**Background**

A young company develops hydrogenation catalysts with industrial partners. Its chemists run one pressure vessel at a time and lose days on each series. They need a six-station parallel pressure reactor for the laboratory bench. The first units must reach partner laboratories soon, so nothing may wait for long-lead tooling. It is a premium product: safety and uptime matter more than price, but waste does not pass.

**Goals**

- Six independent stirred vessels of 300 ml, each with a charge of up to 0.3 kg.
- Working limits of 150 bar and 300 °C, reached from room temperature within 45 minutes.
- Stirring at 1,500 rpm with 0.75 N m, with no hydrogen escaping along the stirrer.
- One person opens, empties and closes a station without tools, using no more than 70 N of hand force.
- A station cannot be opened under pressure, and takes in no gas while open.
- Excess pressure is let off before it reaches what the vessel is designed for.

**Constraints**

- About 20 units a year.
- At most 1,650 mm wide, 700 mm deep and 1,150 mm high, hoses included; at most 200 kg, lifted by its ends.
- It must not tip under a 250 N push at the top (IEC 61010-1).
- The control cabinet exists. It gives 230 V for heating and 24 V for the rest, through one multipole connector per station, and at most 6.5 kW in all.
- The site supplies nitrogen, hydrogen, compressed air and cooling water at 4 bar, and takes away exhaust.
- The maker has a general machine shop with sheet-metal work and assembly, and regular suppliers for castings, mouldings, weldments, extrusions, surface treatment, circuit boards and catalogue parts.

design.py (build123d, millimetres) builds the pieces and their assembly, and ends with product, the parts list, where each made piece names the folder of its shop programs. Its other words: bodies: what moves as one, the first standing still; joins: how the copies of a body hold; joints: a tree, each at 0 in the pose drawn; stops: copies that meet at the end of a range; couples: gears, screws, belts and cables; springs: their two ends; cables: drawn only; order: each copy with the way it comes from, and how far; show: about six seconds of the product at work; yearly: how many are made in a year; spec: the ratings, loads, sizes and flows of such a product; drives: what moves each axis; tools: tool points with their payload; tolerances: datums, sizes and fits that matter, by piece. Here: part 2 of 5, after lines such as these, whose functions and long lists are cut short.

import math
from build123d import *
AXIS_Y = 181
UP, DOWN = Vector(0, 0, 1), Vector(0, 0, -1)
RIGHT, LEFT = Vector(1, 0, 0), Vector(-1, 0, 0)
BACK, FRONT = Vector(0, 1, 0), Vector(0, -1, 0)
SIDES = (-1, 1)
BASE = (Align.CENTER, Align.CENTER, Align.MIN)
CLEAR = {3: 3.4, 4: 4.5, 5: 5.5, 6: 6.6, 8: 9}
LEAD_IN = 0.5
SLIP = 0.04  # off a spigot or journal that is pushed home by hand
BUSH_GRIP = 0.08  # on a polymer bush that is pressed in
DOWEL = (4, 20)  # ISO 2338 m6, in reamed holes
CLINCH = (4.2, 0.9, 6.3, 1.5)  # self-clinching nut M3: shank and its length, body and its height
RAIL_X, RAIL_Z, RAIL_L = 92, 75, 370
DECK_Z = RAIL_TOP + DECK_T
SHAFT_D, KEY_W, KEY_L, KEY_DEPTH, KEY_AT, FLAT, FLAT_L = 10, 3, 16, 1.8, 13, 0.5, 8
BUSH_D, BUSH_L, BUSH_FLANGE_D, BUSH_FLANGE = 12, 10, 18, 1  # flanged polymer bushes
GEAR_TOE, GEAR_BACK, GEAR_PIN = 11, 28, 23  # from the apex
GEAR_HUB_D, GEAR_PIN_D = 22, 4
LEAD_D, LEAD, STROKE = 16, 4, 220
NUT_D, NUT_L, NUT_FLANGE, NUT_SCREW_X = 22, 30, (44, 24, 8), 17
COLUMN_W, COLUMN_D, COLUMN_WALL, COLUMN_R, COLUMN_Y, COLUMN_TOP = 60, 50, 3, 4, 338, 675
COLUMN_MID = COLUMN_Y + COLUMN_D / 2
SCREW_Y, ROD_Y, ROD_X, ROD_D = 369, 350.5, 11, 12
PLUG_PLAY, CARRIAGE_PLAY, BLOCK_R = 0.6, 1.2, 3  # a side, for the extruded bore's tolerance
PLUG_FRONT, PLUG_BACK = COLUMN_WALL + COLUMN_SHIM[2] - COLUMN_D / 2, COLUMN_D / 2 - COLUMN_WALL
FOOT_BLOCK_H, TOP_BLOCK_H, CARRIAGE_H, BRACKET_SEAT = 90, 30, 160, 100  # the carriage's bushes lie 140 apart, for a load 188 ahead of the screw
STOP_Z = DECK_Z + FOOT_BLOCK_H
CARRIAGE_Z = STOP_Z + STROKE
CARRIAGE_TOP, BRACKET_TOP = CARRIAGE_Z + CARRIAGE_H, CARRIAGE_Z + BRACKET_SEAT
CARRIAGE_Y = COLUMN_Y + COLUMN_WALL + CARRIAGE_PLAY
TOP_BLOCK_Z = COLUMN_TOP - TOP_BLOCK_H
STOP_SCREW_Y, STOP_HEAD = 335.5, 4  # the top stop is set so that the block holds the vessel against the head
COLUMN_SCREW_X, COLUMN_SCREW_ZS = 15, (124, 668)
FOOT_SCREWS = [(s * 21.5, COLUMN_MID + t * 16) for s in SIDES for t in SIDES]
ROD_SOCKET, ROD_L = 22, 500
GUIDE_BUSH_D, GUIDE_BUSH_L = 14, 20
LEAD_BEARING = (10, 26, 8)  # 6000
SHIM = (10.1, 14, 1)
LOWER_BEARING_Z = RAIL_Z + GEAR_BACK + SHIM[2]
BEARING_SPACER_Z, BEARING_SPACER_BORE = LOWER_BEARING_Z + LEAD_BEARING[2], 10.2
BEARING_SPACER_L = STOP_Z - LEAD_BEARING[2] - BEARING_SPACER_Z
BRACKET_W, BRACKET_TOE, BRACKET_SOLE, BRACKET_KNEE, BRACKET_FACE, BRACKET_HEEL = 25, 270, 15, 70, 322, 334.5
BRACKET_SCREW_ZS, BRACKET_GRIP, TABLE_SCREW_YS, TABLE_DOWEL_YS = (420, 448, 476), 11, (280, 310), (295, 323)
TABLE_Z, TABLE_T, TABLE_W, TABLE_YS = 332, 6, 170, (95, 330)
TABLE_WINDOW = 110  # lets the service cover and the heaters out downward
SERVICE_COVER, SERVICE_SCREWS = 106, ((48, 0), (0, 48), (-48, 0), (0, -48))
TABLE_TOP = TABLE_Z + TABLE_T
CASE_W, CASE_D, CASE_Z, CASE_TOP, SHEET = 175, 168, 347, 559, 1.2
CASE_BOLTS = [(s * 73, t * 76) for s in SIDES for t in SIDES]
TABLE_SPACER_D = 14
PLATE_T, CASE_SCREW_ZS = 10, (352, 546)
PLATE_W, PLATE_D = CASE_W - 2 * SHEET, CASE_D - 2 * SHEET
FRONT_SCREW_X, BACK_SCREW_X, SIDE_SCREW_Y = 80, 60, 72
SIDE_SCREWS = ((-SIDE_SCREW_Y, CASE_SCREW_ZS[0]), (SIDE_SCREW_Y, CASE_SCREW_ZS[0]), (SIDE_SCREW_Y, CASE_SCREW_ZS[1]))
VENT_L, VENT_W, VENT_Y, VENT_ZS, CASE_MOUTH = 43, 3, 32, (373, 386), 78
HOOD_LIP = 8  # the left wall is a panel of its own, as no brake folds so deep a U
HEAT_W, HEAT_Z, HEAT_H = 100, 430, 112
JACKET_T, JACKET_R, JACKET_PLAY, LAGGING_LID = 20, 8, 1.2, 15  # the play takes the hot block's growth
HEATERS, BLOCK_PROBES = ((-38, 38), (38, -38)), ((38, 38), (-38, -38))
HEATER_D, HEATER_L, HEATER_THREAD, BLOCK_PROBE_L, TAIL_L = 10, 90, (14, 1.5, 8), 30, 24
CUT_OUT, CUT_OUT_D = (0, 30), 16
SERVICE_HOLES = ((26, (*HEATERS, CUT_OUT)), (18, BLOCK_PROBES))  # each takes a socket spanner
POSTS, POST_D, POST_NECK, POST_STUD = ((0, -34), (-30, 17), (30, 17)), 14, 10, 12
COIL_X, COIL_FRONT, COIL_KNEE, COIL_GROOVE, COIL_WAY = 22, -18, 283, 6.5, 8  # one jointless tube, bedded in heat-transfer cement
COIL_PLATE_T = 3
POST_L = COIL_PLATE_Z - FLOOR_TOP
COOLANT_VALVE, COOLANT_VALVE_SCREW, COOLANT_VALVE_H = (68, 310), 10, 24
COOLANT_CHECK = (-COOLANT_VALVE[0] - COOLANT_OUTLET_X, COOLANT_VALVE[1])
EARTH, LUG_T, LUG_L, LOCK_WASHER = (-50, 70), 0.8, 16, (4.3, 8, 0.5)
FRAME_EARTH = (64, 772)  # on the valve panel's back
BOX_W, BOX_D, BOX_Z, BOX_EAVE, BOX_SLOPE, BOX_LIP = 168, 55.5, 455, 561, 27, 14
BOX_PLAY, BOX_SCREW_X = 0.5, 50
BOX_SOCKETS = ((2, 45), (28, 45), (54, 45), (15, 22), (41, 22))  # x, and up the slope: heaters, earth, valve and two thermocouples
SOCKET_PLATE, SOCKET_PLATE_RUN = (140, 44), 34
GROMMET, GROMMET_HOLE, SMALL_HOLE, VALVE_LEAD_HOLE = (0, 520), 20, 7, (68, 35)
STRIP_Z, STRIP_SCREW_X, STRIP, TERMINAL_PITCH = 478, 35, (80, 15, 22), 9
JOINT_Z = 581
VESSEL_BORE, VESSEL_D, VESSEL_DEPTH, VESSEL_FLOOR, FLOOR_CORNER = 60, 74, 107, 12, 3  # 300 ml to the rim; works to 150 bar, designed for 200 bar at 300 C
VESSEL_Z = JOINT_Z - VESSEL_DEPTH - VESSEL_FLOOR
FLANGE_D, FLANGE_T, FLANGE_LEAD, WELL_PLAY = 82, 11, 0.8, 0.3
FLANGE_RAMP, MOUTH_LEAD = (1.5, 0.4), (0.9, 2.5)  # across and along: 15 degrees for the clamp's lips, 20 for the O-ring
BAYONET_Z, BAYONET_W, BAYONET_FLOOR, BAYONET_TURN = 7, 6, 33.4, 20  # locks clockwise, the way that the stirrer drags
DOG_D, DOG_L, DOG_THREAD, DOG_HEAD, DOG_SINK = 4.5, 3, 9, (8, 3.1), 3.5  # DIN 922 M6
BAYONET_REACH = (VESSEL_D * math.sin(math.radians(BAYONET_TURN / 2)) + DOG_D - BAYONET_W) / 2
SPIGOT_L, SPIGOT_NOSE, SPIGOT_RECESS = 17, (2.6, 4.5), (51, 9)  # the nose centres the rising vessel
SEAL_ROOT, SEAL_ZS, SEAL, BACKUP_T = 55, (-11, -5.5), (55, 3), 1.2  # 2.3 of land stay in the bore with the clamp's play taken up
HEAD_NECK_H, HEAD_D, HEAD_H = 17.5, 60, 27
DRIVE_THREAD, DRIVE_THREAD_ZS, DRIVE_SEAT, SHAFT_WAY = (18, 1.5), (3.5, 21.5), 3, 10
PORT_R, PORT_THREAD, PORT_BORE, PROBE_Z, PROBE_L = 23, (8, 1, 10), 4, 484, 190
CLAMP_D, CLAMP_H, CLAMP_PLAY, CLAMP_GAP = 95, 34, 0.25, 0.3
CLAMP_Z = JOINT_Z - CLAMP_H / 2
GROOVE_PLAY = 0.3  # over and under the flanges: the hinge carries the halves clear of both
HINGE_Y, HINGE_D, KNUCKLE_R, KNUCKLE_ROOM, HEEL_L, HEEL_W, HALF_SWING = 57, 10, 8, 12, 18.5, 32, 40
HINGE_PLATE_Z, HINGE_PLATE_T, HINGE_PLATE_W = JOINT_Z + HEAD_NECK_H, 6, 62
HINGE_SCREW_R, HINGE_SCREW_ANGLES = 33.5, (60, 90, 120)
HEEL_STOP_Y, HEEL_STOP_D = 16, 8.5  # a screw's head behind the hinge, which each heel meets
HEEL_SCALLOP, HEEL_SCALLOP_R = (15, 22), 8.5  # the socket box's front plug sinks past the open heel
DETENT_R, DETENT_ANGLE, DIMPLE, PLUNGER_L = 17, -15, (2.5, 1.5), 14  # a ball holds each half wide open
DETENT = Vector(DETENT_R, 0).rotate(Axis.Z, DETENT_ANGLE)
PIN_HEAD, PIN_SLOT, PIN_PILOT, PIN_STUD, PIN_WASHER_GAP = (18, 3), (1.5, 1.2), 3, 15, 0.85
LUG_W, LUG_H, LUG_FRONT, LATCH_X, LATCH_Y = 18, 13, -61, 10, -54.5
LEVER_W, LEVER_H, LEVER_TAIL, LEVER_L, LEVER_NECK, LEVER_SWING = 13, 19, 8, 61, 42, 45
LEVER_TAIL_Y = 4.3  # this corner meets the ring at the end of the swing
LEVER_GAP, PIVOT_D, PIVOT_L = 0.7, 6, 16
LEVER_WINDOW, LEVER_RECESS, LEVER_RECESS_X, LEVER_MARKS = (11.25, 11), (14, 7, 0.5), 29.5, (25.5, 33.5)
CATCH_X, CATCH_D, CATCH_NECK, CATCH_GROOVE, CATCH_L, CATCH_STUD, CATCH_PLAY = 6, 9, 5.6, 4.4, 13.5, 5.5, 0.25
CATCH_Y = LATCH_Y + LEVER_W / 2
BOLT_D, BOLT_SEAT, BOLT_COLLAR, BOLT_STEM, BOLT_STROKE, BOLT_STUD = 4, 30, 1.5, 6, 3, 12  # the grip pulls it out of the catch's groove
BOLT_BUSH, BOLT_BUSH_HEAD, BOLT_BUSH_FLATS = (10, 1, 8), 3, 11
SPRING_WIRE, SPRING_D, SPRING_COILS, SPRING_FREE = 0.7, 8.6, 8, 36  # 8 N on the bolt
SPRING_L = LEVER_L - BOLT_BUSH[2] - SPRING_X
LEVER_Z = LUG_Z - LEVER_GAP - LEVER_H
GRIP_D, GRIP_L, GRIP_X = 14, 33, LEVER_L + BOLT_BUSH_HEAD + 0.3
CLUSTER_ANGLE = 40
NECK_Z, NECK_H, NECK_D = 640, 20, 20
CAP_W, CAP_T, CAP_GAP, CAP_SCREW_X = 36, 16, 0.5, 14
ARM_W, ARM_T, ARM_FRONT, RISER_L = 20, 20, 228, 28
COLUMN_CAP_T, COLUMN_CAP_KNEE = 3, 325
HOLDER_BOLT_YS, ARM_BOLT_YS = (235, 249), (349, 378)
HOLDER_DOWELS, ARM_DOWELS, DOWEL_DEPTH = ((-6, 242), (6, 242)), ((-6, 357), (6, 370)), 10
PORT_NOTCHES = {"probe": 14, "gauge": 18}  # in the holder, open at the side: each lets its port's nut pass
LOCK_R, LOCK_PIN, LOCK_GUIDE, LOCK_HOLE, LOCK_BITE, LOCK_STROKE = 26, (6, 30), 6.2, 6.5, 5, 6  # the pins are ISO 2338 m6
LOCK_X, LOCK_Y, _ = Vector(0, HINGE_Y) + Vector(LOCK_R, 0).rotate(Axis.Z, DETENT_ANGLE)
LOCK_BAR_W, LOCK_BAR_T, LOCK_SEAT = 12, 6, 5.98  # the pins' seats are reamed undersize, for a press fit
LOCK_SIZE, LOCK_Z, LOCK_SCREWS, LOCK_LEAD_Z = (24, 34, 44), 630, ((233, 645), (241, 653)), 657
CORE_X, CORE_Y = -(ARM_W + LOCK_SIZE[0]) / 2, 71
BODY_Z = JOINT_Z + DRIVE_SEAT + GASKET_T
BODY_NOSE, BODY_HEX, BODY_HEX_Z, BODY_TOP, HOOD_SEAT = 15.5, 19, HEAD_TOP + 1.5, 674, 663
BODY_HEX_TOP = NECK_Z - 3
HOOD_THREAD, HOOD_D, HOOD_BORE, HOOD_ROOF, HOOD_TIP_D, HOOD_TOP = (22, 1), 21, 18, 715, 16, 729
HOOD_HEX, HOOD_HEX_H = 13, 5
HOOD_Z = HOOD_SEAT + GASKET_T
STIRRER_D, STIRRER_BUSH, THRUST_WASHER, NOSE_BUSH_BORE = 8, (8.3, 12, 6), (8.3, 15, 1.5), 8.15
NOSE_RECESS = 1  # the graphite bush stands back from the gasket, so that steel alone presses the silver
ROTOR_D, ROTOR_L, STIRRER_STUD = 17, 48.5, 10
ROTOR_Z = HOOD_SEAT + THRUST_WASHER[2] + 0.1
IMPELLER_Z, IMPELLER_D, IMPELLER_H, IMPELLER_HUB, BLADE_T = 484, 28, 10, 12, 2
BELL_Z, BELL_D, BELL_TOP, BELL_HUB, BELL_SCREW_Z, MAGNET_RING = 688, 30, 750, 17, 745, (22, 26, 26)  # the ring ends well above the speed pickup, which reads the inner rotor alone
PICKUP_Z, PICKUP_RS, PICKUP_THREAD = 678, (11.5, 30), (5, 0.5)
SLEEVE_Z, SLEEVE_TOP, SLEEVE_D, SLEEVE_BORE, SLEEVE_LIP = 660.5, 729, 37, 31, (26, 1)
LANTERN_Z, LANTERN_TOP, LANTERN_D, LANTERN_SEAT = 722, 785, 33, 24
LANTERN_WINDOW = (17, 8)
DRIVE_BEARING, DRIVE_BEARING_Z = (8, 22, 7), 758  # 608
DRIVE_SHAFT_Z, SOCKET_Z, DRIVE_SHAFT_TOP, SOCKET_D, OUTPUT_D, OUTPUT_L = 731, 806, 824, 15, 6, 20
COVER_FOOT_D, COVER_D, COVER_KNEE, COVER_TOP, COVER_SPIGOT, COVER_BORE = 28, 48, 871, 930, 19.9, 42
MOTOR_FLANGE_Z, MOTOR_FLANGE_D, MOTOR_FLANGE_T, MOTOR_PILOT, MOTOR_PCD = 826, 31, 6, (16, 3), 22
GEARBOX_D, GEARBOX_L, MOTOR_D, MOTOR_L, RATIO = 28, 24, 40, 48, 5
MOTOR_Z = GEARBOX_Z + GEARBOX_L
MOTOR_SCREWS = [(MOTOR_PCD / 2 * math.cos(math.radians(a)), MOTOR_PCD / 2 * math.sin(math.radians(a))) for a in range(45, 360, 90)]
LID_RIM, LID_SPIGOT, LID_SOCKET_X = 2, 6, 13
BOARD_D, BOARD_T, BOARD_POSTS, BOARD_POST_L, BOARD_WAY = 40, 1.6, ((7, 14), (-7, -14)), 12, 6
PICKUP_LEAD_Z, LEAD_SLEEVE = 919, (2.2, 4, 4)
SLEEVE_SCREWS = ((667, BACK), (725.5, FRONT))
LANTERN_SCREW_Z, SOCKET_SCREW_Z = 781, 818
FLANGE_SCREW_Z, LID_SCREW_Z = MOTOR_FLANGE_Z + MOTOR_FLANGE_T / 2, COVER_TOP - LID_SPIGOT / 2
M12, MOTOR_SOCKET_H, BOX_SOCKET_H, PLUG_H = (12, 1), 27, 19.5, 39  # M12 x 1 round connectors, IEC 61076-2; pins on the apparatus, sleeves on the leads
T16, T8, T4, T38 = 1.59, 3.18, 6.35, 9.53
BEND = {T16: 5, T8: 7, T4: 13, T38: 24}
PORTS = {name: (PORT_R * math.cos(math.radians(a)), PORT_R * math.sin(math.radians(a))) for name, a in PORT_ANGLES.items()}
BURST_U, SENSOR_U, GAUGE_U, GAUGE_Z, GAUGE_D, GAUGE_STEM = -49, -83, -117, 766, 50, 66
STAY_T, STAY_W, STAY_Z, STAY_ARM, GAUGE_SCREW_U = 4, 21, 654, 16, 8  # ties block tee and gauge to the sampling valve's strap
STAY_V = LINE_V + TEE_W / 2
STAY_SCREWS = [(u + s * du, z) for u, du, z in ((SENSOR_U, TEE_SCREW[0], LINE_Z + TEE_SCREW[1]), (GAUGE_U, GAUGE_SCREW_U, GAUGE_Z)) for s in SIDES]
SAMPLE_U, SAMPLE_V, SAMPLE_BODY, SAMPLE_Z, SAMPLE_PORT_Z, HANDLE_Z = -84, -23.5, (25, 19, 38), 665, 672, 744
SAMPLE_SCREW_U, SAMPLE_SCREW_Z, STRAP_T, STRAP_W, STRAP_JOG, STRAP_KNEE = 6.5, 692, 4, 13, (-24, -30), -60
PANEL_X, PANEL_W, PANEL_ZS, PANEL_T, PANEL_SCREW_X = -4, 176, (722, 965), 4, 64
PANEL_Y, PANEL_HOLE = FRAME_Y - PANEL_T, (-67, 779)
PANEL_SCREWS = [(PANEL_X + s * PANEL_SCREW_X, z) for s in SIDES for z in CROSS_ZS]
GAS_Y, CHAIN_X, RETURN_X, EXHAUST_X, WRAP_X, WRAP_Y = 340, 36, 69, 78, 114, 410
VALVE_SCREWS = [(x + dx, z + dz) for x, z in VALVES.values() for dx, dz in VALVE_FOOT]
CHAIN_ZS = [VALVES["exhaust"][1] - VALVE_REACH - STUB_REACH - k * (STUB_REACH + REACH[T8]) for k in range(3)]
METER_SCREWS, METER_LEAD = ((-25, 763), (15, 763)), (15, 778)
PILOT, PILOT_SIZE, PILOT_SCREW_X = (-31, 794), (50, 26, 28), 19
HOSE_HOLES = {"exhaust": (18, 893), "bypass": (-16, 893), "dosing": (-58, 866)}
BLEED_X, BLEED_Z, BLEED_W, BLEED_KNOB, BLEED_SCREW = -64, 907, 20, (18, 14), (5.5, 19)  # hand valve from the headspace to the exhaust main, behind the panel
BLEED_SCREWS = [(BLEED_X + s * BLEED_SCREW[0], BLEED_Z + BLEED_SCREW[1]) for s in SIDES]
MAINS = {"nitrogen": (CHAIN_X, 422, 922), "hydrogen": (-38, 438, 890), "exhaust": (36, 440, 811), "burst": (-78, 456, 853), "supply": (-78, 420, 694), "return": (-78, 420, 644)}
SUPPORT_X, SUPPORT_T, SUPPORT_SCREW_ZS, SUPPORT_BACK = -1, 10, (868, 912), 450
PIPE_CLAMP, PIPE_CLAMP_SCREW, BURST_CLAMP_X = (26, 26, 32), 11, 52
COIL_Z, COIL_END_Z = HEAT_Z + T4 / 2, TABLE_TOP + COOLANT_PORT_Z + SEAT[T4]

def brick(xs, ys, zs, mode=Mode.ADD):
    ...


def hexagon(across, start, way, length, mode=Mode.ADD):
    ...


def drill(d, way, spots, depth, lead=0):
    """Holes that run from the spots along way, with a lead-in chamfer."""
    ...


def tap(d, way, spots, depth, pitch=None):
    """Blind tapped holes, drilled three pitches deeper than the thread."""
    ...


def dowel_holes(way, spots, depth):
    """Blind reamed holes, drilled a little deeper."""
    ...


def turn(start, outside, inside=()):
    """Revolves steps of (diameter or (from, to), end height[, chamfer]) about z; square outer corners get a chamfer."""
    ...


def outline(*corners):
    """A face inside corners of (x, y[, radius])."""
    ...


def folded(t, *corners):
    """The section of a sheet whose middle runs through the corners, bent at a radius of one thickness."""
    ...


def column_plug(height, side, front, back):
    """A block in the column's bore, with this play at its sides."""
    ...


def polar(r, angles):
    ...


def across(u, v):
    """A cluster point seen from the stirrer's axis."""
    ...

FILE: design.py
def column_screw_holes(z):
    for y, way in ((PLUG_FRONT, BACK), (PLUG_BACK, FRONT)):
        tap(5, way, [(s * COLUMN_SCREW_X, y, z) for s in SIDES], 10.5)


def make_foot_block():
    """Holds the lead screw's bearings and the rods, and stops the carriage."""
    screw = SCREW_Y - COLUMN_MID
    with BuildPart() as block:
        column_plug(FOOT_BLOCK_H, PLUG_PLAY, PLUG_FRONT, PLUG_BACK)
        drill(20, UP, [(0, screw, 0)], FOOT_BLOCK_H)
        drill(LEAD_BEARING[1], UP, [(0, screw, 0)], LOWER_BEARING_Z + LEAD_BEARING[2] - DECK_Z, LEAD_IN)
        drill(LEAD_BEARING[1], DOWN, [(0, screw, FOOT_BLOCK_H)], LEAD_BEARING[2], LEAD_IN)
        drill(ROD_D, DOWN, [(s * ROD_X, ROD_Y - COLUMN_MID, FOOT_BLOCK_H) for s in SIDES], ROD_SOCKET, LEAD_IN)
        tap(5, UP, [(x, y - COLUMN_MID, 0) for x, y in FOOT_SCREWS], 14)
        column_screw_holes(COLUMN_SCREW_ZS[0] - DECK_Z)
        drill(GEAR_PIN_D + 2, BACK, [(0, PLUG_FRONT, RAIL_Z + GEAR_PIN - DECK_Z)], PLUG_BACK - PLUG_FRONT)
    return block.part


def make_bearing_spacer():
    """Between the inner rings of the lead screw's bearings"""
    with BuildPart() as spacer:
        turn(0, [(SHIM[1], BEARING_SPACER_L)], [(BEARING_SPACER_BORE, BEARING_SPACER_L, 0)])
    return spacer.part


def make_top_block():
    """Closes the column, holds rods and screw bush, and carries the head arm"""
    with BuildPart() as block:
        column_plug(TOP_BLOCK_H, PLUG_PLAY, PLUG_FRONT, PLUG_BACK)
        drill(ROD_D, UP, [(s * ROD_X, ROD_Y - COLUMN_MID, 0) for s in SIDES], STOP_Z - ROD_SOCKET + ROD_L - TOP_BLOCK_Z + 0.5, LEAD_IN)
        drill(BUSH_D, UP, [(0, SCREW_Y - COLUMN_MID, 0)], BUSH_L + 1, LEAD_IN)
        tap(6, DOWN, [(0, y - COLUMN_MID, TOP_BLOCK_H) for y in ARM_BOLT_YS], 13.5)
        drill(DOWEL[0], DOWN, [(x, y - COLUMN_MID, TOP_BLOCK_H) for x, y in ARM_DOWELS], DOWEL_DEPTH)
        column_screw_holes(COLUMN_SCREW_ZS[1] - TOP_BLOCK_Z)
    return block.part


def make_carriage():
    """Runs inside the column"""
    screw = SCREW_Y - COLUMN_MID
    with BuildPart() as carriage:
        column_plug(CARRIAGE_H, CARRIAGE_PLAY, CARRIAGE_Y - COLUMN_MID, COLUMN_MID - CARRIAGE_Y)
        drill(ROD_D + 1, UP, [(s * ROD_X, ROD_Y - COLUMN_MID, 0) for s in SIDES], CARRIAGE_H)
        for z, way in ((0, UP), (CARRIAGE_H, DOWN)):
            drill(GUIDE_BUSH_D, way, [(s * ROD_X, ROD_Y - COLUMN_MID, z) for s in SIDES], GUIDE_BUSH_L, LEAD_IN)
        drill(LEAD_D + 2, UP, [(0, screw, 0)], CARRIAGE_H)
        drill(NUT_D + 0.2, DOWN, [(0, screw, CARRIAGE_H)], NUT_L + 1, LEAD_IN)
        tap(4, DOWN, [(s * NUT_SCREW_X, screw, CARRIAGE_H) for s in SIDES], 9.5)
        tap(5, BACK, [(0, CARRIAGE_Y - COLUMN_MID, z - CARRIAGE_Z) for z in BRACKET_SCREW_ZS], 10.5)
    return carriage.part


def make_lift_bracket():
    """Reaches through the column's window; origin on the carriage's face, level with the table"""
    toe, face, heel = (y - CARRIAGE_Y for y in (BRACKET_TOE, BRACKET_FACE, BRACKET_HEEL))
    step, top = CARRIAGE_Z - TABLE_TOP, BRACKET_TOP - TABLE_TOP
    with BuildPart() as bracket:
        extrude(Plane.YZ * outline((toe, 0), (heel, 0, 3), (heel, step, 5.5), (0, step), (0, top), (face, top, 3), (face, BRACKET_KNEE, 20), (toe, BRACKET_SOLE, 3)), BRACKET_W / 2, both=True)
        spots = [(0, face - 20, z - TABLE_TOP) for z in BRACKET_SCREW_ZS]
        drill(CLEAR[5], BACK, spots, 20 - face)
        drill(10, BACK, spots, 20 - face - BRACKET_GRIP)
        tap(6, UP, [(0, y - CARRIAGE_Y, 0) for y in TABLE_SCREW_YS], 13)
        dowel_holes(UP, [(0, y - CARRIAGE_Y, 0) for y in TABLE_DOWEL_YS], DOWEL[1] - TABLE_T)
        tap(6, DOWN, [(0, STOP_SCREW_Y - CARRIAGE_Y, top)], 13)
    return bracket.part


# ---------------------------------------------------------------- block unit, about the vessel's axis

def make_lift_table():
    front, back = (y - AXIS_Y for y in TABLE_YS)
    with BuildPart() as table:
        with BuildSketch():
            with Locations((0, front)):
                RectangleRounded(TABLE_W, back - front, 5, align=(Align.CENTER, Align.MIN))
            RectangleRounded(TABLE_WINDOW, TABLE_WINDOW, 15, mode=Mode.SUBTRACT)
        extrude(amount=TABLE_T)
        drill(CLEAR[8], UP, [(x, y, 0) for x, y in CASE_BOLTS], TABLE_T)
        drill(CLEAR[6], UP, [(0, y - AXIS_Y, 0) for y in TABLE_SCREW_YS], TABLE_T)
        drill(DOWEL[0], UP, [(0, y - AXIS_Y, 0) for y in TABLE_DOWEL_YS], TABLE_T)
        drill(CLEAR[5], UP, [(x, y + s * COOLANT_VALVE_SCREW - AXIS_Y, 0) for x, y in (COOLANT_VALVE, COOLANT_CHECK) for s in SIDES], TABLE_T)
    return table.part


def make_table_spacer():
    with BuildPart() as spacer:
        turn(0, [(TABLE_SPACER_D, CASE_Z - TABLE_TOP)], [(CLEAR[8], CASE_Z - TABLE_TOP, 0)])
    return spacer.part


def case_plate(level):
    """A plate with tapped edges for the housing's sheets."""
    z = PLATE_T / 2
    Box(PLATE_W, PLATE_D, PLATE_T, align=BASE)
    tap(3, BACK, [(s * FRONT_SCREW_X, -PLATE_D / 2, z) for s in SIDES], 6)
    tap(3, FRONT, [(s * BACK_SCREW_X, PLATE_D / 2, z) for s in SIDES], 8)
    for s in SIDES:
        tap(3, LEFT * s, [(s * PLATE_W / 2, y, z) for y, height in SIDE_SCREWS if height == level], 6)


def make_floor_plate():
    with BuildPart() as plate:
        case_plate(CASE_SCREW_ZS[0])
        drill(8, UP, [(x, y, 0) for x, y in CASE_BOLTS], PLATE_T)
        drill(CLEAR[5], UP, [(x, y, 0) for x, y in POSTS], PLATE_T)
        drill(4, UP, [(*EARTH, 0)], PLATE_T)
        drill(3, UP, [(x, y, 0) for x, y in SERVICE_SCREWS], PLATE_T)
        for d, spots in SERVICE_HOLES:
            drill(d, UP, [(x, y, 0) for x, y in spots], PLATE_T)
    return plate.part


def make_service_cover():
    """Shuts the floor's holes under heaters, thermocouples and cut-out"""
    with BuildPart() as cover:
        with BuildSketch():
            RectangleRounded(SERVICE_COVER, SERVICE_COVER, 14)
        extrude(amount=SHEET)
        drill(10, UP, [(x, y, 0) for x, y in POSTS], SHEET)
        drill(CLEAR[3], UP, [(x, y, 0) for x, y in SERVICE_SCREWS], SHEET)
    return cover.part


def make_top_frame():
    with BuildPart() as frame:
        case_plate(CASE_SCREW_ZS[1])
        with BuildSketch():
            RectangleRounded(HEAT_W + 2 * JACKET_T + 1, HEAT_W + 2 * JACKET_T + 1, JACKET_R)
        extrude(amount=PLATE_T, mode=Mode.SUBTRACT)
    return frame.part


def pierce_side():
    """Vents and screw holes of a side wall."""
    with BuildSketch(Plane.YZ) as vents:
        with Locations(*((s * VENT_Y, z - CASE_Z) for s in SIDES for z in VENT_ZS)):
            SlotOverall(VENT_L, VENT_W)
    extrude(vents.sketch, CASE_W, both=True, mode=Mode.SUBTRACT)
    drill(CLEAR[3], LEFT, [(CASE_W / 2, y, z - CASE_Z) for y, z in SIDE_SCREWS], CASE_W)


def make_housing_hood():
    x, top = (CASE_W - SHEET) / 2, CASE_TOP - CASE_Z
    with BuildPart() as hood:
        extrude(Plane.XZ * folded(SHEET, (-x, top - HOOD_LIP), (-x, top - SHEET / 2), (x, top - SHEET / 2), (x, 0)), CASE_D / 2, both=True)
        drill(CASE_MOUTH, DOWN, [(0, 0, top)], SHEET)
        pierce_side()
    return hood.part


def make_housing_side():
    with BuildPart() as side:
        brick((-CASE_W / 2, SHEET - CASE_W / 2), (-CASE_D / 2, CASE_D / 2), (0, CASE_TOP - CASE_Z - HOOD_LIP - 0.2))
        pierce_side()
    return side.part


def case_panel(screw_x):
    """An end panel in the flat: y up from the housing's lower edge."""
    with BuildSketch() as shape:
        RectangleRounded(PLATE_W - 0.4, CASE_TOP - CASE_Z - SHEET - 0.2, 2, align=(Align.CENTER, Align.MIN))
    extrude(shape.sketch, SHEET)
    drill(CLEAR[3], UP, [(s * screw_x, z - CASE_Z, 0) for s in SIDES for z in CASE_SCREW_ZS], SHEET)


def make_housing_front():
    with BuildPart() as panel:
        case_panel(FRONT_SCREW_X)
    return panel.part


def make_housing_back():
    with BuildPart() as panel:
        case_panel(BACK_SCREW_X)
        with BuildSketch():
            with Locations(*((s * COIL_X, 0) for s in SIDES)):
                SlotCenterToCenter(2 * (COIL_Z - CASE_Z), COIL_WAY, rotation=90)
        extrude(amount=SHEET, mode=Mode.SUBTRACT)
        drill(GROMMET_HOLE + 8, UP, [(GROMMET[0], GROMMET[1] - CASE_Z, 0)], SHEET)
        drill(CLINCH[0], UP, [(s * STRIP_SCREW_X, STRIP_Z - CASE_Z, 0) for s in SIDES], SHEET)
    return panel.part


def make_heating_block():
    """The cooling coil lies in a groove underneath; two screws in its sides are the pins of the vessel's bayonet"""
    side, floor = HEAT_W / 2, VESSEL_Z - HEAT_Z
    horseshoe = lambda out: outline((-COIL_X - out, side), (-COIL_X - out, COIL_FRONT - out, BEND[T4] + out), (COIL_X + out, COIL_FRONT - out, BEND[T4] + out), (COIL_X + out, side))
    with BuildPart() as block:
        Box(HEAT_W, HEAT_W, HEAT_H, align=BASE)
        drill(VESSEL_D + WELL_PLAY, DOWN, [(0, 0, HEAT_H)], HEAT_H - floor, 1)
        drill(HEATER_D, UP, [(x, y, 0) for x, y in HEATERS], HEAT_H)
        tap(HEATER_THREAD[0], UP, [(x, y, 0) for x, y in HEATERS], HEATER_THREAD[2] + 2.5, HEATER_THREAD[1])
        drill(3.1, UP, [(x, y, 0) for x, y in BLOCK_PROBES], BLOCK_PROBE_L + 1)
        tap(6, UP, [(x, y, 0) for x, y in (*BLOCK_PROBES, CUT_OUT)], 8)
        tap(5, UP, [(x, y, 0) for x, y in POSTS], POST_STUD - 1)
        with BuildSketch():
            add(horseshoe(COIL_GROOVE / 2))
            add(horseshoe(-COIL_GROOVE / 2), mode=Mode.SUBTRACT)
        extrude(amount=T4, dir=UP, mode=Mode.SUBTRACT)
        for s in SIDES:
            drill(6, LEFT * s, [(s * side, 0, floor + BAYONET_Z)], side / 2)
            drill(DOG_HEAD[0] + 0.5, LEFT * s, [(s * side, 0, floor + BAYONET_Z)], DOG_SINK)
    return block.part


def make_coil_plate():
    """The posts press it against the cooling coil"""
    narrow, wide, waist = COIL_X + 3, POSTS[2][0] + 6, POSTS[2][1] + 6
    edge = [(narrow, POSTS[0][1] - 8, 4), (narrow, -waist, 4), (wide, -waist, 4), (wide, waist, 4), (narrow, waist, 4), (narrow, HEAT_W / 2 - 1, 4)]
    with BuildPart() as plate:
        extrude(outline(*edge, *((-x, y, r) for x, y, r in edge[::-1])), COIL_PLATE_T)
        drill(CLEAR[5], UP, [(x, y, 0) for x, y in POSTS], COIL_PLATE_T)
        drill(SERVICE_HOLES[0][0], UP, [(*CUT_OUT, 0)], COIL_PLATE_T)
    return plate.part


def make_block_post():
    with BuildPart() as post:
        turn(0, [(POST_D, POST_L - JACKET_T), (POST_NECK, POST_L, 0.2), (3.8, POST_L + 2), (5, POST_L + POST_STUD, 0.6)])
        tap(5, UP, [(0, 0, 0)], 12)
    return post.part


def on_slope(x, run):
    """A place on the socket tray's lid, from the housing's back and the box's floor."""
    return Pos(0, 0, BOX_EAVE - BOX_Z) * Rot(BOX_SLOPE, 0, 0) * Pos(x, run, 0)


def make_socket_tray():
    mid, back = SHEET / 2, BOX_D - SHEET
    slope = math.radians(BOX_SLOPE)
    lid = lambda y: (y, BOX_EAVE - BOX_Z + y * math.tan(slope) - mid / math.cos(slope))
    with BuildPart() as tray:
        extrude(Plane.YZ * folded(SHEET, (back - mid, BOX_LIP), (back - mid, mid), (mid, mid), lid(mid), lid(back - mid - 0.2)), BOX_W / 2 - SHEET - BOX_PLAY, both=True)
        for s in SIDES:
            brick((s * (BOX_W / 2 - 3 * SHEET), s * BOX_W), (back - 4 * SHEET, back), (0, BOX_LIP), Mode.SUBTRACT)
        drill(M12[0] + 0.2, -on_slope(0, 0).z_axis.direction, [on_slope(*spot).position for spot in BOX_SOCKETS], SHEET)
        drill(CLEAR[3], BACK, [(s * x, 0, z - BOX_Z) for s in SIDES for x, z in ((BACK_SCREW_X, CASE_SCREW_ZS[1]), (STRIP_SCREW_X, STRIP_Z))], SHEET)
        drill(GROMMET_HOLE, BACK, [(GROMMET[0], 0, GROMMET[1] - BOX_Z)], SHEET)
        drill(SMALL_HOLE, UP, [(*VALVE_LEAD_HOLE, 0)], SHEET)
        drill(CLINCH[0], FRONT, [(s * BOX_SCREW_X, back, BOX_LIP - 5) for s in SIDES], SHEET)
    return tray.part


def make_socket_plate():
    """The sockets clamp it on the tray's lid."""
    with BuildPart() as plate:
        with BuildSketch():
            RectangleRounded(*SOCKET_PLATE, 2)
        extrude(amount=SHEET)
        drill(M12[0] + 0.2, UP, [(x, run - SOCKET_PLATE_RUN, 0) for x, run in BOX_SOCKETS], SHEET)
    return plate.part


def make_box_cover():
    x, y = (BOX_W - SHEET) / 2, BOX_D - SHEET / 2
    eave, ridge = BOX_EAVE - BOX_Z, BOX_D - 2 * SHEET
    top = eave + ridge * math.tan(math.radians(BOX_SLOPE))
    with BuildPart() as cover:
        extrude(folded(SHEET, (-x, BOX_PLAY), (-x, y), (x, y), (x, BOX_PLAY)), top, dir=UP)
        extrude(Plane.YZ * outline((0, eave), (ridge, top), (0, top)), BOX_W, both=True, mode=Mode.SUBTRACT)
        drill(CLEAR[3], FRONT, [(s * BOX_SCREW_X, BOX_D, BOX_LIP - 5) for s in SIDES], SHEET)
    return cover.part


# ---------------------------------------------------------------- vessel, head and clamp

def make_vessel():
    """Origin on the joint face; two L-shaped slots beside its floor lock it in the block"""
    foot, (ramp_w, ramp_h), (lead_w, lead_h) = VESSEL_Z - JOINT_Z, FLANGE_RAMP, MOUTH_LEAD
    with BuildPart() as vessel:
        turn(foot, [(VESSEL_D, -FLANGE_T, 2), ((FLANGE_D - 2 * ramp_w, FLANGE_D), ramp_h - FLANGE_T), (FLANGE_D, 0, FLANGE_LEAD)],
             [(0, -VESSEL_DEPTH), ((VESSEL_BORE - 2 * FLOOR_CORNER, VESSEL_BORE), FLOOR_CORNER - VESSEL_DEPTH), (VESSEL_BORE, -lead_h), ((VESSEL_BORE, VESSEL_BORE + 2 * lead_w), 0)])
        for s in SIDES:
            with BuildSketch(Plane((s * BAYONET_FLOOR, 0, foot + BAYONET_Z), x_dir=BACK * s, z_dir=RIGHT * s)):
                SlotCenterToCenter(2 * BAYONET_REACH, BAYONET_W)
                with Locations((-BAYONET_REACH, 0)):
                    Rectangle(BAYONET_W, BAYONET_Z, align=(Align.CENTER, Align.MAX))
            extrude(amount=VESSEL_D / 2 - BAYONET_FLOOR + 1, mode=Mode.SUBTRACT)
    return vessel.part


def make_reactor_head():
    spigot, (ramp_w, ramp_h), (nose_w, nose_h), (recess_d, recess_h) = VESSEL_BORE - 0.1, FLANGE_RAMP, SPIGOT_NOSE, SPIGOT_RECESS
    ports = [(x, y, HEAD_H) for x, y in PORTS.values()]
    with BuildPart() as head:
        turn(-SPIGOT_L, [((spigot - 2 * nose_w, spigot), nose_h - SPIGOT_L), (spigot, SEAL_ZS[0], 0.1), (SEAL_ROOT, SEAL_ZS[1]), (spigot, 0, 0.1),
                         (FLANGE_D, FLANGE_T - ramp_h, FLANGE_LEAD), ((FLANGE_D, FLANGE_D - 2 * ramp_w), FLANGE_T), (VESSEL_D, HEAD_NECK_H), (HEAD_D, HEAD_H)],
             [(recess_d, recess_h - SPIGOT_L, 0.3), (SHAFT_WAY, DRIVE_SEAT, 0), (DRIVE_THREAD[0] - DRIVE_THREAD[1], DRIVE_SEAT + 4, 0), (DRIVE_THREAD[0], HEAD_H, 0)])
        drill(PORT_BORE, DOWN, ports, HEAD_H + SPIGOT_L)
        tap(PORT_THREAD[0], DOWN, ports, PORT_THREAD[2], PORT_THREAD[1])
        tap(3, DOWN, [(x, y, HEAD_NECK_H) for x, y in polar(HINGE_SCREW_R, [a - CLUSTER_ANGLE for a in HINGE_SCREW_ANGLES])], 7)
    return head.part


def make_hinge_plate():
    """Seats on the head's shoulder, carries the clamp's pin, stop and detents, and guides the lock's pins"""
    w, tail, stop = HINGE_PLATE_W / 2, 6.5, HINGE_Y + HEEL_STOP_Y
    edge = [(24, 22, 1), (w, LOCK_Y - 6, 10), (w, HINGE_Y, 4), (tail, HINGE_Y + 11, 5.5), (tail, stop + tail, 6)]
    with BuildPart() as plate:
        with BuildSketch():
            add(outline(*edge, *((-x, y, r) for x, y, r in edge[::-1])))
            Circle(HEAD_D / 2 + SLIP / 2, mode=Mode.SUBTRACT)
        extrude(amount=HINGE_PLATE_T)
        drill(CLEAR[3], UP, [(x, y, 0) for x, y in polar(HINGE_SCREW_R, HINGE_SCREW_ANGLES)], HINGE_PLATE_T)
        drill(8, UP, [(0, HINGE_Y, 0)], HINGE_PLATE_T)
        drill(5, UP, [(0, stop, 0)], HINGE_PLATE_T)
        drill(6, UP, [(s * DETENT.X, HINGE_Y + DETENT.Y, 0) for s in SIDES], HINGE_PLATE_T)
        drill(LOCK_GUIDE, UP, [(s * LOCK_X, LOCK_Y, 0) for s in SIDES], HINGE_PLATE_T)
    return plate.part


def when_shut(side, x, y):
    """The point of a shut half that stands x outward of the hinge and y behind it when the half is wide open."""
    point = Vector(side * x, y).rotate(Axis.Z, -side * HALF_SWING)
    return point.X, HINGE_Y + point.Y

def clamp_half(side, knuckle_z):
    """A grooved half ring toward side, with the latch lug in front and, behind, half a knuckle and the heel that ends its swing and takes the lock's pin."""
    lip, half, heel = VESSEL_D / 2 + CLAMP_PLAY, CLAMP_H / 2, HEEL_STOP_D / 2
    gap = side * CLAMP_GAP

    def plan(knuckle, lug):
        with BuildSketch() as shape:
            Circle(CLAMP_D / 2)
            add(outline((0, lip), (0, HINGE_Y), when_shut(side, heel, 0), when_shut(side, heel, HEEL_L), (side * HEEL_W, HINGE_Y - 2), (side * HEEL_W, lip - 7)))
            if lug:
                add(outline((0, -lip), (0, LUG_FRONT), (side * LUG_W, LUG_FRONT, 3), (side * LUG_W, -lip)))
            elif side > 0:
                add(outline((0, -lip), (0, CATCH_Y), (CATCH_X + CATCH_D / 2, CATCH_Y), (LUG_W + 2, -42.9)))
            add(outline((gap, -CLAMP_D), (gap, CLAMP_D), (-side * CLAMP_D, CLAMP_D), (-side * CLAMP_D, -CLAMP_D)), mode=Mode.SUBTRACT)
            with Locations((0, HINGE_Y)):
                Circle(KNUCKLE_R if knuckle else KNUCKLE_ROOM, mode=Mode.ADD if knuckle else Mode.SUBTRACT)
            with Locations(when_shut(side, *HEEL_SCALLOP)):
                Circle(HEEL_SCALLOP_R, mode=Mode.SUBTRACT)
            Circle(lip, mode=Mode.SUBTRACT)
            roots = [(side * HEEL_W, 35, 8.5)] + [(side * LUG_W, -44, 8.5)] * lug
            roots += [(gap, HINGE_Y - KNUCKLE_R, 3.2), (*when_shut(side, heel, math.sqrt(KNUCKLE_R**2 - heel**2)), 3.2)] * knuckle
            for x, y, radius in roots:
                fillet(shape.vertices().sort_by_distance((x, y, 0))[0], radius)
        return shape.sketch

    levels = (0, half, CLAMP_H - LUG_H, CLAMP_H)
    for low, high in zip(levels, levels[1:]):
        extrude(Plane.XY.offset(low) * plan(knuckle_z <= low < knuckle_z + half, high == CLAMP_H), high - low, dir=UP)
    drill(FLANGE_D + 2 * CLAMP_PLAY, UP, [(0, 0, half - FLANGE_T - GROOVE_PLAY)], 2 * (FLANGE_T + GROOVE_PLAY))
    drill(HINGE_D, UP, [(0, HINGE_Y, 0)], CLAMP_H)
    drill(DIMPLE[0], DOWN, [(*when_shut(side, DETENT.X, DETENT.Y), CLAMP_H)], DIMPLE[1])
    drill(LOCK_HOLE, DOWN, [(side * LOCK_X, LOCK_Y, CLAMP_H)], LOCK_BITE + 1, LEAD_IN)


def make_left_clamp():
    with BuildPart() as half:
        clamp_half(-1, 0)
        drill(5, DOWN, [(-LATCH_X, LATCH_Y, CLAMP_H)], LUG_H)
    return half.part


def make_right_clamp():
    with BuildPart() as half:
        clamp_half(1, CLAMP_H / 2)
        drill(5, BACK, [(CATCH_X, CATCH_Y, LEVER_Z + LEVER_H / 2 - CLAMP_Z)], 10)
    return half.part


def make_clamp_pin():
    """Hangs from the hinge plate; a wave washer on its slotted head holds the knuckles up against the plate"""
    head, foot, top = PIN_HEAD[0], -PIN_WASHER_GAP - PIN_HEAD[1], HINGE_PLATE_Z - CLAMP_Z
    with BuildPart() as pin:
        turn(foot, [(head, -PIN_WASHER_GAP), (HINGE_D - 0.06, top, 0.1), (8 - SLIP, top + PIN_PILOT, 0.3), (6.2, top + PIN_PILOT + 2), (8 - SLIP, top + PIN_STUD, 0.8)])
        brick((-head, head), (-PIN_SLOT[0] / 2, PIN_SLOT[0] / 2), (foot, foot + PIN_SLOT[1]), Mode.SUBTRACT)
    return pin.part


def make_catch_stud():
    """Origin on its shoulder; the nose pushes the bolt back and draws the halves shut, and a bar in the cross hole screws it in."""
    near, far = ((LEVER_W + s * CATCH_GROOVE) / 2 for s in SIDES)
    with BuildPart() as stud:
        turn(-CATCH_STUD, [(5, -1.5), (3.8, 0), (CATCH_D, near, 0), (CATCH_NECK, far), (CATCH_D, far + 0.5, 0), ((CATCH_D, 2), CATCH_L)])
        drill(2, BACK, [(0, -CATCH_D / 2, near / 2)], CATCH_D)
    return stud.part


def make_latch_lever():
    """Origin on its pivot; its window falls over the catch stud, and the bolt runs in its length."""
    w, mid, end = LEVER_W / 2, LEVER_H / 2, [(LEVER_L, 0, LEVER_H / 2)]
    face, flank = Plane.XZ.offset(w), LATCH_X + CATCH_X + CATCH_D / 2 + CATCH_PLAY
    with BuildPart() as lever:
        extrude(outline((-LEVER_TAIL, -w, 3), (LEVER_L, -w), (LEVER_L, w), (-3, w), (-LEVER_TAIL, LEVER_TAIL_Y)), LEVER_H)
        for z in (0, LEVER_H - 2):
            brick((LEVER_NECK, LEVER_L), (-w, w), (z, z + 2), Mode.SUBTRACT)
        with BuildSketch(face):
            with Locations((flank, mid)):
                RectangleRounded(*LEVER_WINDOW, 2.6, align=(Align.MAX, Align.CENTER))
        extrude(amount=-LEVER_W, mode=Mode.SUBTRACT)
        with BuildSketch(face):
            with Locations((LEVER_RECESS_X, mid)):
                RectangleRounded(*LEVER_RECESS[:2], 1.1)
        extrude(amount=-LEVER_RECESS[2], mode=Mode.SUBTRACT)
        with BuildSketch(face):
            with Locations(*((x, mid) for x in LEVER_MARKS)):
                SlotOverall(5.5, 2.4, rotation=90)
        extrude(amount=-2 * LEVER_RECESS[2], mode=Mode.SUBTRACT)
        drill(PIVOT_D + 0.05, DOWN, [(0, 0, LEVER_H)], LEVER_H)
        drill(10.5, UP, [(0, 0, 0)], LEVER_H + LEVER_GAP - PIVOT_L)
        drill(BOLT_D, LEFT, end, LEVER_L - flank + 1)
        drill(BOLT_BUSH[0] - BOLT_BUSH[1], LEFT, end, LEVER_L - BOLT_SEAT)
        drill(BOLT_BUSH[0], LEFT, end, BOLT_BUSH[2] + 2)
    return lever.part


def make_latch_bolt():
    """Along z from its collar's seat; the step behind the collar guides the spring and ends the stroke"""
    tip = LATCH_X + CATCH_X + CATCH_NECK / 2 + 0.1 - BOLT_SEAT
    with BuildPart() as bolt:
        turn(tip, [(BOLT_D - SLIP, 0, 0.2), (SPRING_D, BOLT_COLLAR, 0.2), (6.9, BOLT_COLLAR + SPRING_L - BOLT_STROKE, 0), (BOLT_STEM - SLIP, GRIP_X - BOLT_SEAT + BOLT_STUD, 0.6)])
    return bolt.part


def make_latch_bush():
    """Seats the spring and guides the bolt's stem; origin on the lever's end."""
    d, _, length = BOLT_BUSH
    with BuildPart() as bush:
        turn(-length, [(d, -1.5), (8.6, 0), (LEVER_W, BOLT_BUSH_HEAD, 0.3)], [(BOLT_STEM, BOLT_BUSH_HEAD, 0)])
        for s in SIDES:
            brick((-LEVER_W, LEVER_W), (s * BOLT_BUSH_FLATS / 2, s * LEVER_W), (0, BOLT_BUSH_HEAD), Mode.SUBTRACT)
    return bush.part


def make_latch_spring():
    with BuildPart() as spring:
        turn(0, [(SPRING_D, SPRING_L, 0)], [(SPRING_D - 2 * SPRING_WIRE, SPRING_L, 0)])
    return spring.part


def make_lock_bar():
    """Joins both pins to the solenoid's plunger: if either half is open, its heel holds the whole lock up; origin on the stirrer's axis"""
    w, end = LOCK_BAR_W / 2, HINGE_PLATE_W / 2
    lobe_x, lobe_y = 2 * CORE_X + end, CORE_Y + w + 1
    with BuildPart() as bar:
        extrude(outline((-end, LOCK_Y - w, 4), (end, LOCK_Y - w, 4), (end, LOCK_Y + w, 4), (lobe_x, LOCK_Y + w, 4), (lobe_x, lobe_y, 6), (-end, lobe_y, 6)), LOCK_BAR_T)
        drill(LOCK_SEAT, UP, [(s * LOCK_X, LOCK_Y, 0) for s in SIDES], LOCK_BAR_T)
        drill(CLEAR[4], UP, [(CORE_X, CORE_Y, 0)], LOCK_BAR_T)
    return bar.part


# ---------------------------------------------------------------- head support

def arm_holes(t, dowel):
    drill(CLEAR[6], UP, [(0, y - ARM_FRONT, 0) for y in HOLDER_BOLT_YS + ARM_BOLT_YS], t)
    drill(dowel, UP, [(x, y - ARM_FRONT, 0) for x, y in HOLDER_DOWELS + ARM_DOWELS], t)


def make_head_arm():
    with BuildPart() as arm:
        brick((-ARM_W / 2, ARM_W / 2), (0, COLUMN_Y + COLUMN_D - ARM_FRONT), (0, ARM_T))
        arm_holes(ARM_T, DOWEL[0])
    return arm.part


def make_column_cap():
    """Covers the column and tapers forward under the arm."""
    edge = [(ARM_W / 2, 0, 1), (COLUMN_W / 2, COLUMN_CAP_KNEE - ARM_FRONT, 20), (COLUMN_W / 2, COLUMN_Y + COLUMN_D - ARM_FRONT, COLUMN_R)]
    with BuildPart() as cap:
        extrude(outline(*edge, *((-x, y, r) for x, y, r in edge[::-1])), COLUMN_CAP_T)
        arm_holes(COLUMN_CAP_T, CLEAR[4])
    return cap.part


def make_neck_holder():
    """The fixed half of the collar round the drive's neck, on a tail that rises to the arm."""
    w, riser, top = ARM_W / 2, ARM_FRONT - AXIS_Y, COLUMN_TOP - NECK_Z
    with BuildPart() as holder:
        with BuildSketch():
            add(outline(across(-CAP_W / 2, CAP_GAP), across(CAP_W / 2, CAP_GAP), across(CAP_W / 2, 8), (w, 22), (w, riser + RISER_L), (-w, riser + RISER_L), (-w, 12), across(-CAP_W / 2, 10)))
            Circle(NECK_D / 2, mode=Mode.SUBTRACT)
            for name, d in PORT_NOTCHES.items():
                with Locations(across(*PORTS[name])):
                    Circle(d / 2, mode=Mode.SUBTRACT)
        extrude(amount=NECK_H)
        brick((-w, w), (riser, riser + RISER_L), (0, top))
        tap(6, DOWN, [(0, y - AXIS_Y, top) for y in HOLDER_BOLT_YS], 13.5)
        drill(DOWEL[0], DOWN, [(x, y - AXIS_Y, top) for x, y in HOLDER_DOWELS], DOWEL_DEPTH)
        tap(4, across(0, 1), [(*across(s * CAP_SCREW_X, CAP_GAP), NECK_H / 2) for s in SIDES], 6)
        tap(4, RIGHT, [(-w, y - AXIS_Y, z - NECK_Z) for y, z in LOCK_SCREWS], 7.5)
    return holder.part


def make_neck_cap():
    with BuildPart() as cap:
        with BuildSketch():
            add(outline((-CAP_W / 2, -CAP_T, 1), (CAP_W / 2, -CAP_T, 1), (CAP_W / 2, -CAP_GAP), (-CAP_W / 2, -CAP_GAP)))
            Circle(NECK_D / 2, mode=Mode.SUBTRACT)
        extrude(amount=NECK_H)
        drill(CLEAR[4], BACK, [(s * CAP_SCREW_X, -CAP_T, NECK_H / 2) for s in SIDES], CAP_T)
    return cap.part


def make_valve_strap():
    """Cranked strap from the neck cap to the sampling valve; z from the cap's screws."""
    inner, outer = -CAP_T - STRAP_T / 2, SAMPLE_V - (SAMPLE_BODY[1] + STRAP_T) / 2
    start, tip, (jog, jog_end) = CAP_W / 2 + 2, SAMPLE_U - SAMPLE_BODY[0] / 2, STRAP_JOG
    rise, w = SAMPLE_SCREW_Z - NECK_Z - NECK_H / 2, STRAP_W / 2
    with BuildPart() as strap:
        extrude(Plane.XY.offset(-w) * folded(STRAP_T, (start, inner), (jog, inner), (jog_end, outer), (tip, outer)), rise + STRAP_W, dir=UP)
        side = outline((start + 1, -w), (start + 1, w), (jog_end - 5, w), (STRAP_KNEE + 2, rise + w, 8), (tip - 1, rise + w), (tip - 1, rise - w), (STRAP_KNEE - 6, rise - w, 3), (jog_end - 12, -w, 8))
        extrude(Plane.XZ * side, -2 * outer, both=True, mode=Mode.INTERSECT)
        drill(CLEAR[4], BACK, [(s * CAP_SCREW_X, inner - STRAP_T / 2, 0) for s in SIDES], STRAP_T)
        drill(CLEAR[4], BACK, [(SAMPLE_U + s * SAMPLE_SCREW_U, outer - STRAP_T / 2, rise) for s in SIDES], STRAP_T)
    return strap.part


def make_gauge_stay():
    """A U from the sampling valve's back, under the line, and up behind block tee and gauge; in the cluster's frame, z from its underside"""
    front, back, mid = SAMPLE_V + (SAMPLE_BODY[1] + STAY_T) / 2, STAY_V + STAY_T / 2, STAY_T / 2
    left, right, tip = SAMPLE_U - STAY_W / 2, SAMPLE_U + STAY_W / 2, GAUGE_U - GAUGE_SCREW_U - 6
    valve, top = SAMPLE_SCREW_Z - STAY_Z, GAUGE_Z + STAY_ARM / 2 - STAY_Z
    with BuildPart() as stay:
        extrude(Plane.YZ.offset(right) * folded(STAY_T, (front, valve + 5), (front, mid), (back, mid), (back, top)), right - tip, dir=LEFT)
        extrude(Plane.XZ * outline((left, 0), (right, 0), (right, top, 4), (tip, top, 4), (tip, top - STAY_ARM, 4), (left, top - STAY_ARM, 4)), 2 * back, both=True, mode=Mode.INTERSECT)
        drill(4, BACK, [(SAMPLE_U + s * SAMPLE_SCREW_U, front - mid, valve) for s in SIDES], STAY_T)
        drill(CLEAR[4], BACK, [(u, STAY_V, z - STAY_Z) for u, z in STAY_SCREWS], STAY_T)
    return stay.part


# ---------------------------------------------------------------- magnetic drive

def make_drive_body():
    """Origin on the nose that presses the head's gasket."""
    hex_z, collar, neck, seat, top = (z - BODY_Z for z in (BODY_HEX_Z, BODY_HEX_TOP, NECK_Z, HOOD_SEAT, BODY_TOP))
    _, bush_d, bush_l = STIRRER_BUSH
    with BuildPart() as body:
        turn(0, [(BODY_NOSE, DRIVE_THREAD_ZS[0], 0.3), (DRIVE_THREAD[0], DRIVE_THREAD_ZS[1], 1), (BODY_NOSE, hex_z), (21.5, collar), (25, neck - 0.1), (NECK_D, neck + NECK_H), (SLEEVE_BORE - SLIP, top)],
             [(bush_d, NOSE_RECESS + bush_l, 0.3), (STIRRER_D + 1, seat - bush_l, 0), (bush_d, seat, 0.3), (HOOD_THREAD[0] - HOOD_THREAD[1], seat + 3, 0), (HOOD_THREAD[0], top, 0)])
        with BuildSketch(Plane.XY.offset(hex_z)):
            Circle(SLEEVE_BORE / 2)
            RegularPolygon(BODY_HEX / 2, 6, major_radius=False, mode=Mode.SUBTRACT)
        extrude(amount=collar - hex_z, mode=Mode.SUBTRACT)
    return body.part


def make_pressure_hood():
    roof, top = HOOD_ROOF - HOOD_Z, HOOD_TOP - HOOD_Z
    with BuildPart() as hood:
        turn(0, [(20.6, 2.5, 0.2), (HOOD_THREAD[0], 9.5, 0.6), (HOOD_D, roof + 2), (HOOD_TIP_D, top - HOOD_HEX_H, 0)], [(HOOD_BORE, roof, 0.2), (STIRRER_BUSH[1], roof + STIRRER_BUSH[2], 0.3), (0, top - HOOD_HEX_H)])
        hexagon(HOOD_HEX, (0, 0, top), DOWN, HOOD_HEX_H)
    return hood.part


def make_stirrer_bush():  # carbon-filled PTFE
    bore, d, length = STIRRER_BUSH
    with BuildPart() as bush:
        turn(0, [(d + BUSH_GRIP, length, 0.3)], [(bore, length, 0)])
    return bush.part


def make_thrust_washer():  # carbon-filled PTFE
    bore, d, length = THRUST_WASHER
    with BuildPart() as washer:
        turn(0, [(d, length, 0)], [(bore, length, 0)])
    return washer.part


def make_stirrer_shaft():
    top = ROTOR_Z - IMPELLER_Z
    with BuildPart() as shaft:
        turn(0, [(6, STIRRER_STUD - 2, 0.7), (4.6, STIRRER_STUD), (STIRRER_D, top, 0.3), (4.6, top + 2), (6, top + STIRRER_STUD, 0.7)])
    return shaft.part


def make_impeller():  # four-blade turbine
    with BuildPart() as impeller:
        with BuildSketch() as plan:
            Circle(IMPELLER_HUB / 2)
            for angle in (0, 90):
                Rectangle(IMPELLER_D, BLADE_T, rotation=angle)
            fillet([v for v in plan.vertices() if Vector(v).length < IMPELLER_HUB / 2 + 0.1], 2.2)
            Circle(3, mode=Mode.SUBTRACT)
        extrude(amount=IMPELLER_H)
    return impeller.part


def make_magnet_bell():
    """Back iron of the outer magnets; origin at its mouth"""
    roof, tip, top = HOOD_ROOF + 3 - BELL_Z, HOOD_TOP + 1 - BELL_Z, BELL_TOP - BELL_Z
    with BuildPart() as bell:
        turn(0, [(BELL_D, roof + 2.5), (HOOD_TIP_D + 5, tip + 3), (BELL_HUB, top)],
             [(MAGNET_RING[1] + 0.05, MAGNET_RING[2]), (MAGNET_RING[0] + 1, roof, 0), (HOOD_TIP_D + 1, tip, 0), (DRIVE_BEARING[0], top, 0.3)])
        drill(4, BACK, [(0, -BELL_HUB / 2, BELL_SCREW_Z - BELL_Z)], BELL_HUB / 2)
    return bell.part


def make_drive_sleeve():
    """Its lip rests on the drive body, and its top carries the lantern."""
    top, lip, r = SLEEVE_TOP - SLEEVE_Z, BODY_TOP - SLEEVE_Z, SLEEVE_D / 2
    with BuildPart() as sleeve:
        turn(0, [(SLEEVE_D, top)], [(SLEEVE_BORE, lip), (SLEEVE_LIP[0], lip + SLEEVE_LIP[1], 0), (SLEEVE_BORE, top)])
        for z, way in SLEEVE_SCREWS:
            drill(3, -way, [way * r + UP * (z - SLEEVE_Z)], r)
        drill(PICKUP_THREAD[0], FRONT, [(0, r, PICKUP_Z - SLEEVE_Z)], r)
    return sleeve.part


def make_lantern():
    """Carries the drive shaft's bearing; a key reaches the bell's set screw through the window."""
    top, seat, r = LANTERN_TOP - LANTERN_Z, DRIVE_BEARING_Z - LANTERN_Z, LANTERN_D / 2
    with BuildPart() as lantern:
        turn(0, [(SLEEVE_BORE - SLIP, SLEEVE_TOP - LANTERN_Z), (LANTERN_D, top, 0.2)], [(23, seat - 2), (18, seat, 0), (DRIVE_BEARING[1], seat + DRIVE_BEARING[2], 0.4), (LANTERN_SEAT, top)])
        with BuildSketch(Plane.XZ):
            with Locations((0, BELL_SCREW_Z - LANTERN_Z)):
                SlotOverall(*LANTERN_WINDOW, rotation=90)
        extrude(amount=r, mode=Mode.SUBTRACT)
        drill(3, BACK, [(0, -r, LANTERN_SCREW_Z - LANTERN_Z)], r)
    return lantern.part


def make_drive_shaft():
    """From the gearbox down to the bell; the flat faces -y"""
    d, top = DRIVE_BEARING[0], DRIVE_SHAFT_TOP - DRIVE_SHAFT_Z
    bearing, flat = DRIVE_BEARING_Z - DRIVE_SHAFT_Z, BELL_SCREW_Z - DRIVE_SHAFT_Z
    with BuildPart() as shaft:
        turn(0, [(d - SLIP, bearing - 2), ((d - SLIP, d + 0.008), bearing), (d + 0.008, bearing + DRIVE_BEARING[2]), (11, SOCKET_Z - DRIVE_SHAFT_Z), (SOCKET_D, top)], [(0, top - 14), (OUTPUT_D, top, 0.3)])
        brick((-d, d), (-d, FLAT - d / 2), (flat - 3, flat + 3), Mode.SUBTRACT)
        drill(4, BACK, [(0, -SOCKET_D / 2, SOCKET_SCREW_Z - DRIVE_SHAFT_Z)], SOCKET_D / 2)
    return shaft.part


def make_motor_flange():
    with BuildPart() as flange:
        turn(0, [(MOTOR_FLANGE_D - SLIP, MOTOR_FLANGE_T, 0.3)], [(OUTPUT_D + 4, MOTOR_FLANGE_T - MOTOR_PILOT[1], 0), (MOTOR_PILOT[0], MOTOR_FLANGE_T, 0.3)])
        drill(CLEAR[3], UP, [(x, y, 0) for x, y in MOTOR_SCREWS], MOTOR_FLANGE_T, 1.7)
    return flange.part


def make_motor_cover():
    """The motor's housing; origin on the lantern's top."""
    knee, top, ledge = (z - LANTERN_TOP for z in (COVER_KNEE, COVER_TOP, MOTOR_FLANGE_Z))
    motor, r = MOTOR_Z - LANTERN_TOP, COVER_D / 2
    with BuildPart() as cover:
        turn(-COVER_SPIGOT, [(LANTERN_SEAT - SLIP, 0), ((COVER_FOOT_D, COVER_D), knee), (COVER_D, top)],
             [(SOCKET_D + 3, ledge, 0), (MOTOR_FLANGE_D, motor - 12), ((MOTOR_FLANGE_D, MOTOR_D + 0.6), motor - 1), ((MOTOR_D + 0.6, COVER_BORE), knee + 5), (COVER_BORE, top)])
        drill(3, FRONT, [(0, r, z - LANTERN_TOP) for z in (FLANGE_SCREW_Z, LID_SCREW_Z)], r)
        drill(LEAD_SLEEVE[1], FRONT, [(0, r, PICKUP_LEAD_Z - LANTERN_TOP)], r)
    return cover.part


def make_motor_lid():
    with BuildPart() as lid:
        turn(-LID_SPIGOT, [(COVER_BORE - SLIP, 0), (COVER_D, LID_RIM)])
        drill(M12[0], DOWN, [(s * LID_SOCKET_X, 0, LID_RIM) for s in SIDES], LID_RIM + LID_SPIGOT)
        drill(3, DOWN, [(x, y, LID_RIM) for x, y in BOARD_POSTS], LID_RIM + LID_SPIGOT)
    return lid.part


def make_speed_board():
    with BuildPart() as board:
        Cylinder(BOARD_D / 2, BOARD_T, align=BASE)
        drill(3.2, UP, [(x, y, 0) for x, y in BOARD_POSTS], BOARD_T)
        drill(BOARD_WAY, UP, [(-LID_SOCKET_X, 0, 0)], BOARD_T)
    return board.part


# ---------------------------------------------------------------- gas panel and mains

def make_valve_panel():
    """In the flat: y up from its lower edge, the front face on top."""
    spots = lambda places: [(x - PANEL_X, z - PANEL_ZS[0], 0) for x, z in places]
    with BuildPart() as panel:
        with BuildSketch():
            RectangleRounded(PANEL_W, PANEL_ZS[1] - PANEL_ZS[0], 3, align=(Align.CENTER, Align.MIN))
        extrude(amount=PANEL_T)
        drill(CLEAR[6], UP, spots(PANEL_SCREWS), PANEL_T)
        drill(CLEAR[4], UP, spots([PANEL_HOLE, *VALVE_SCREWS, *METER_SCREWS, *BLEED_SCREWS, *((SUPPORT_X, z) for z in SUPPORT_SCREW_ZS)]), PANEL_T)
        drill(SMALL_HOLE, UP, spots([*HOSE_HOLES.values(), METER_LEAD, (CHAIN_X, CHAIN_ZS[0])]), PANEL_T)
        drill(BLEED_KNOB[0] + 1, UP, spots([(BLEED_X, BLEED_Z)]), PANEL_T)
        drill(4, UP, spots([FRAME_EARTH, *((PILOT[0] + s * PILOT_SCREW_X, PILOT[1]) for s in SIDES), *((BURST_CLAMP_X, MAINS["burst"][2] + s * PIPE_CLAMP_SCREW) for s in SIDES)]), PANEL_T)
    return panel.part
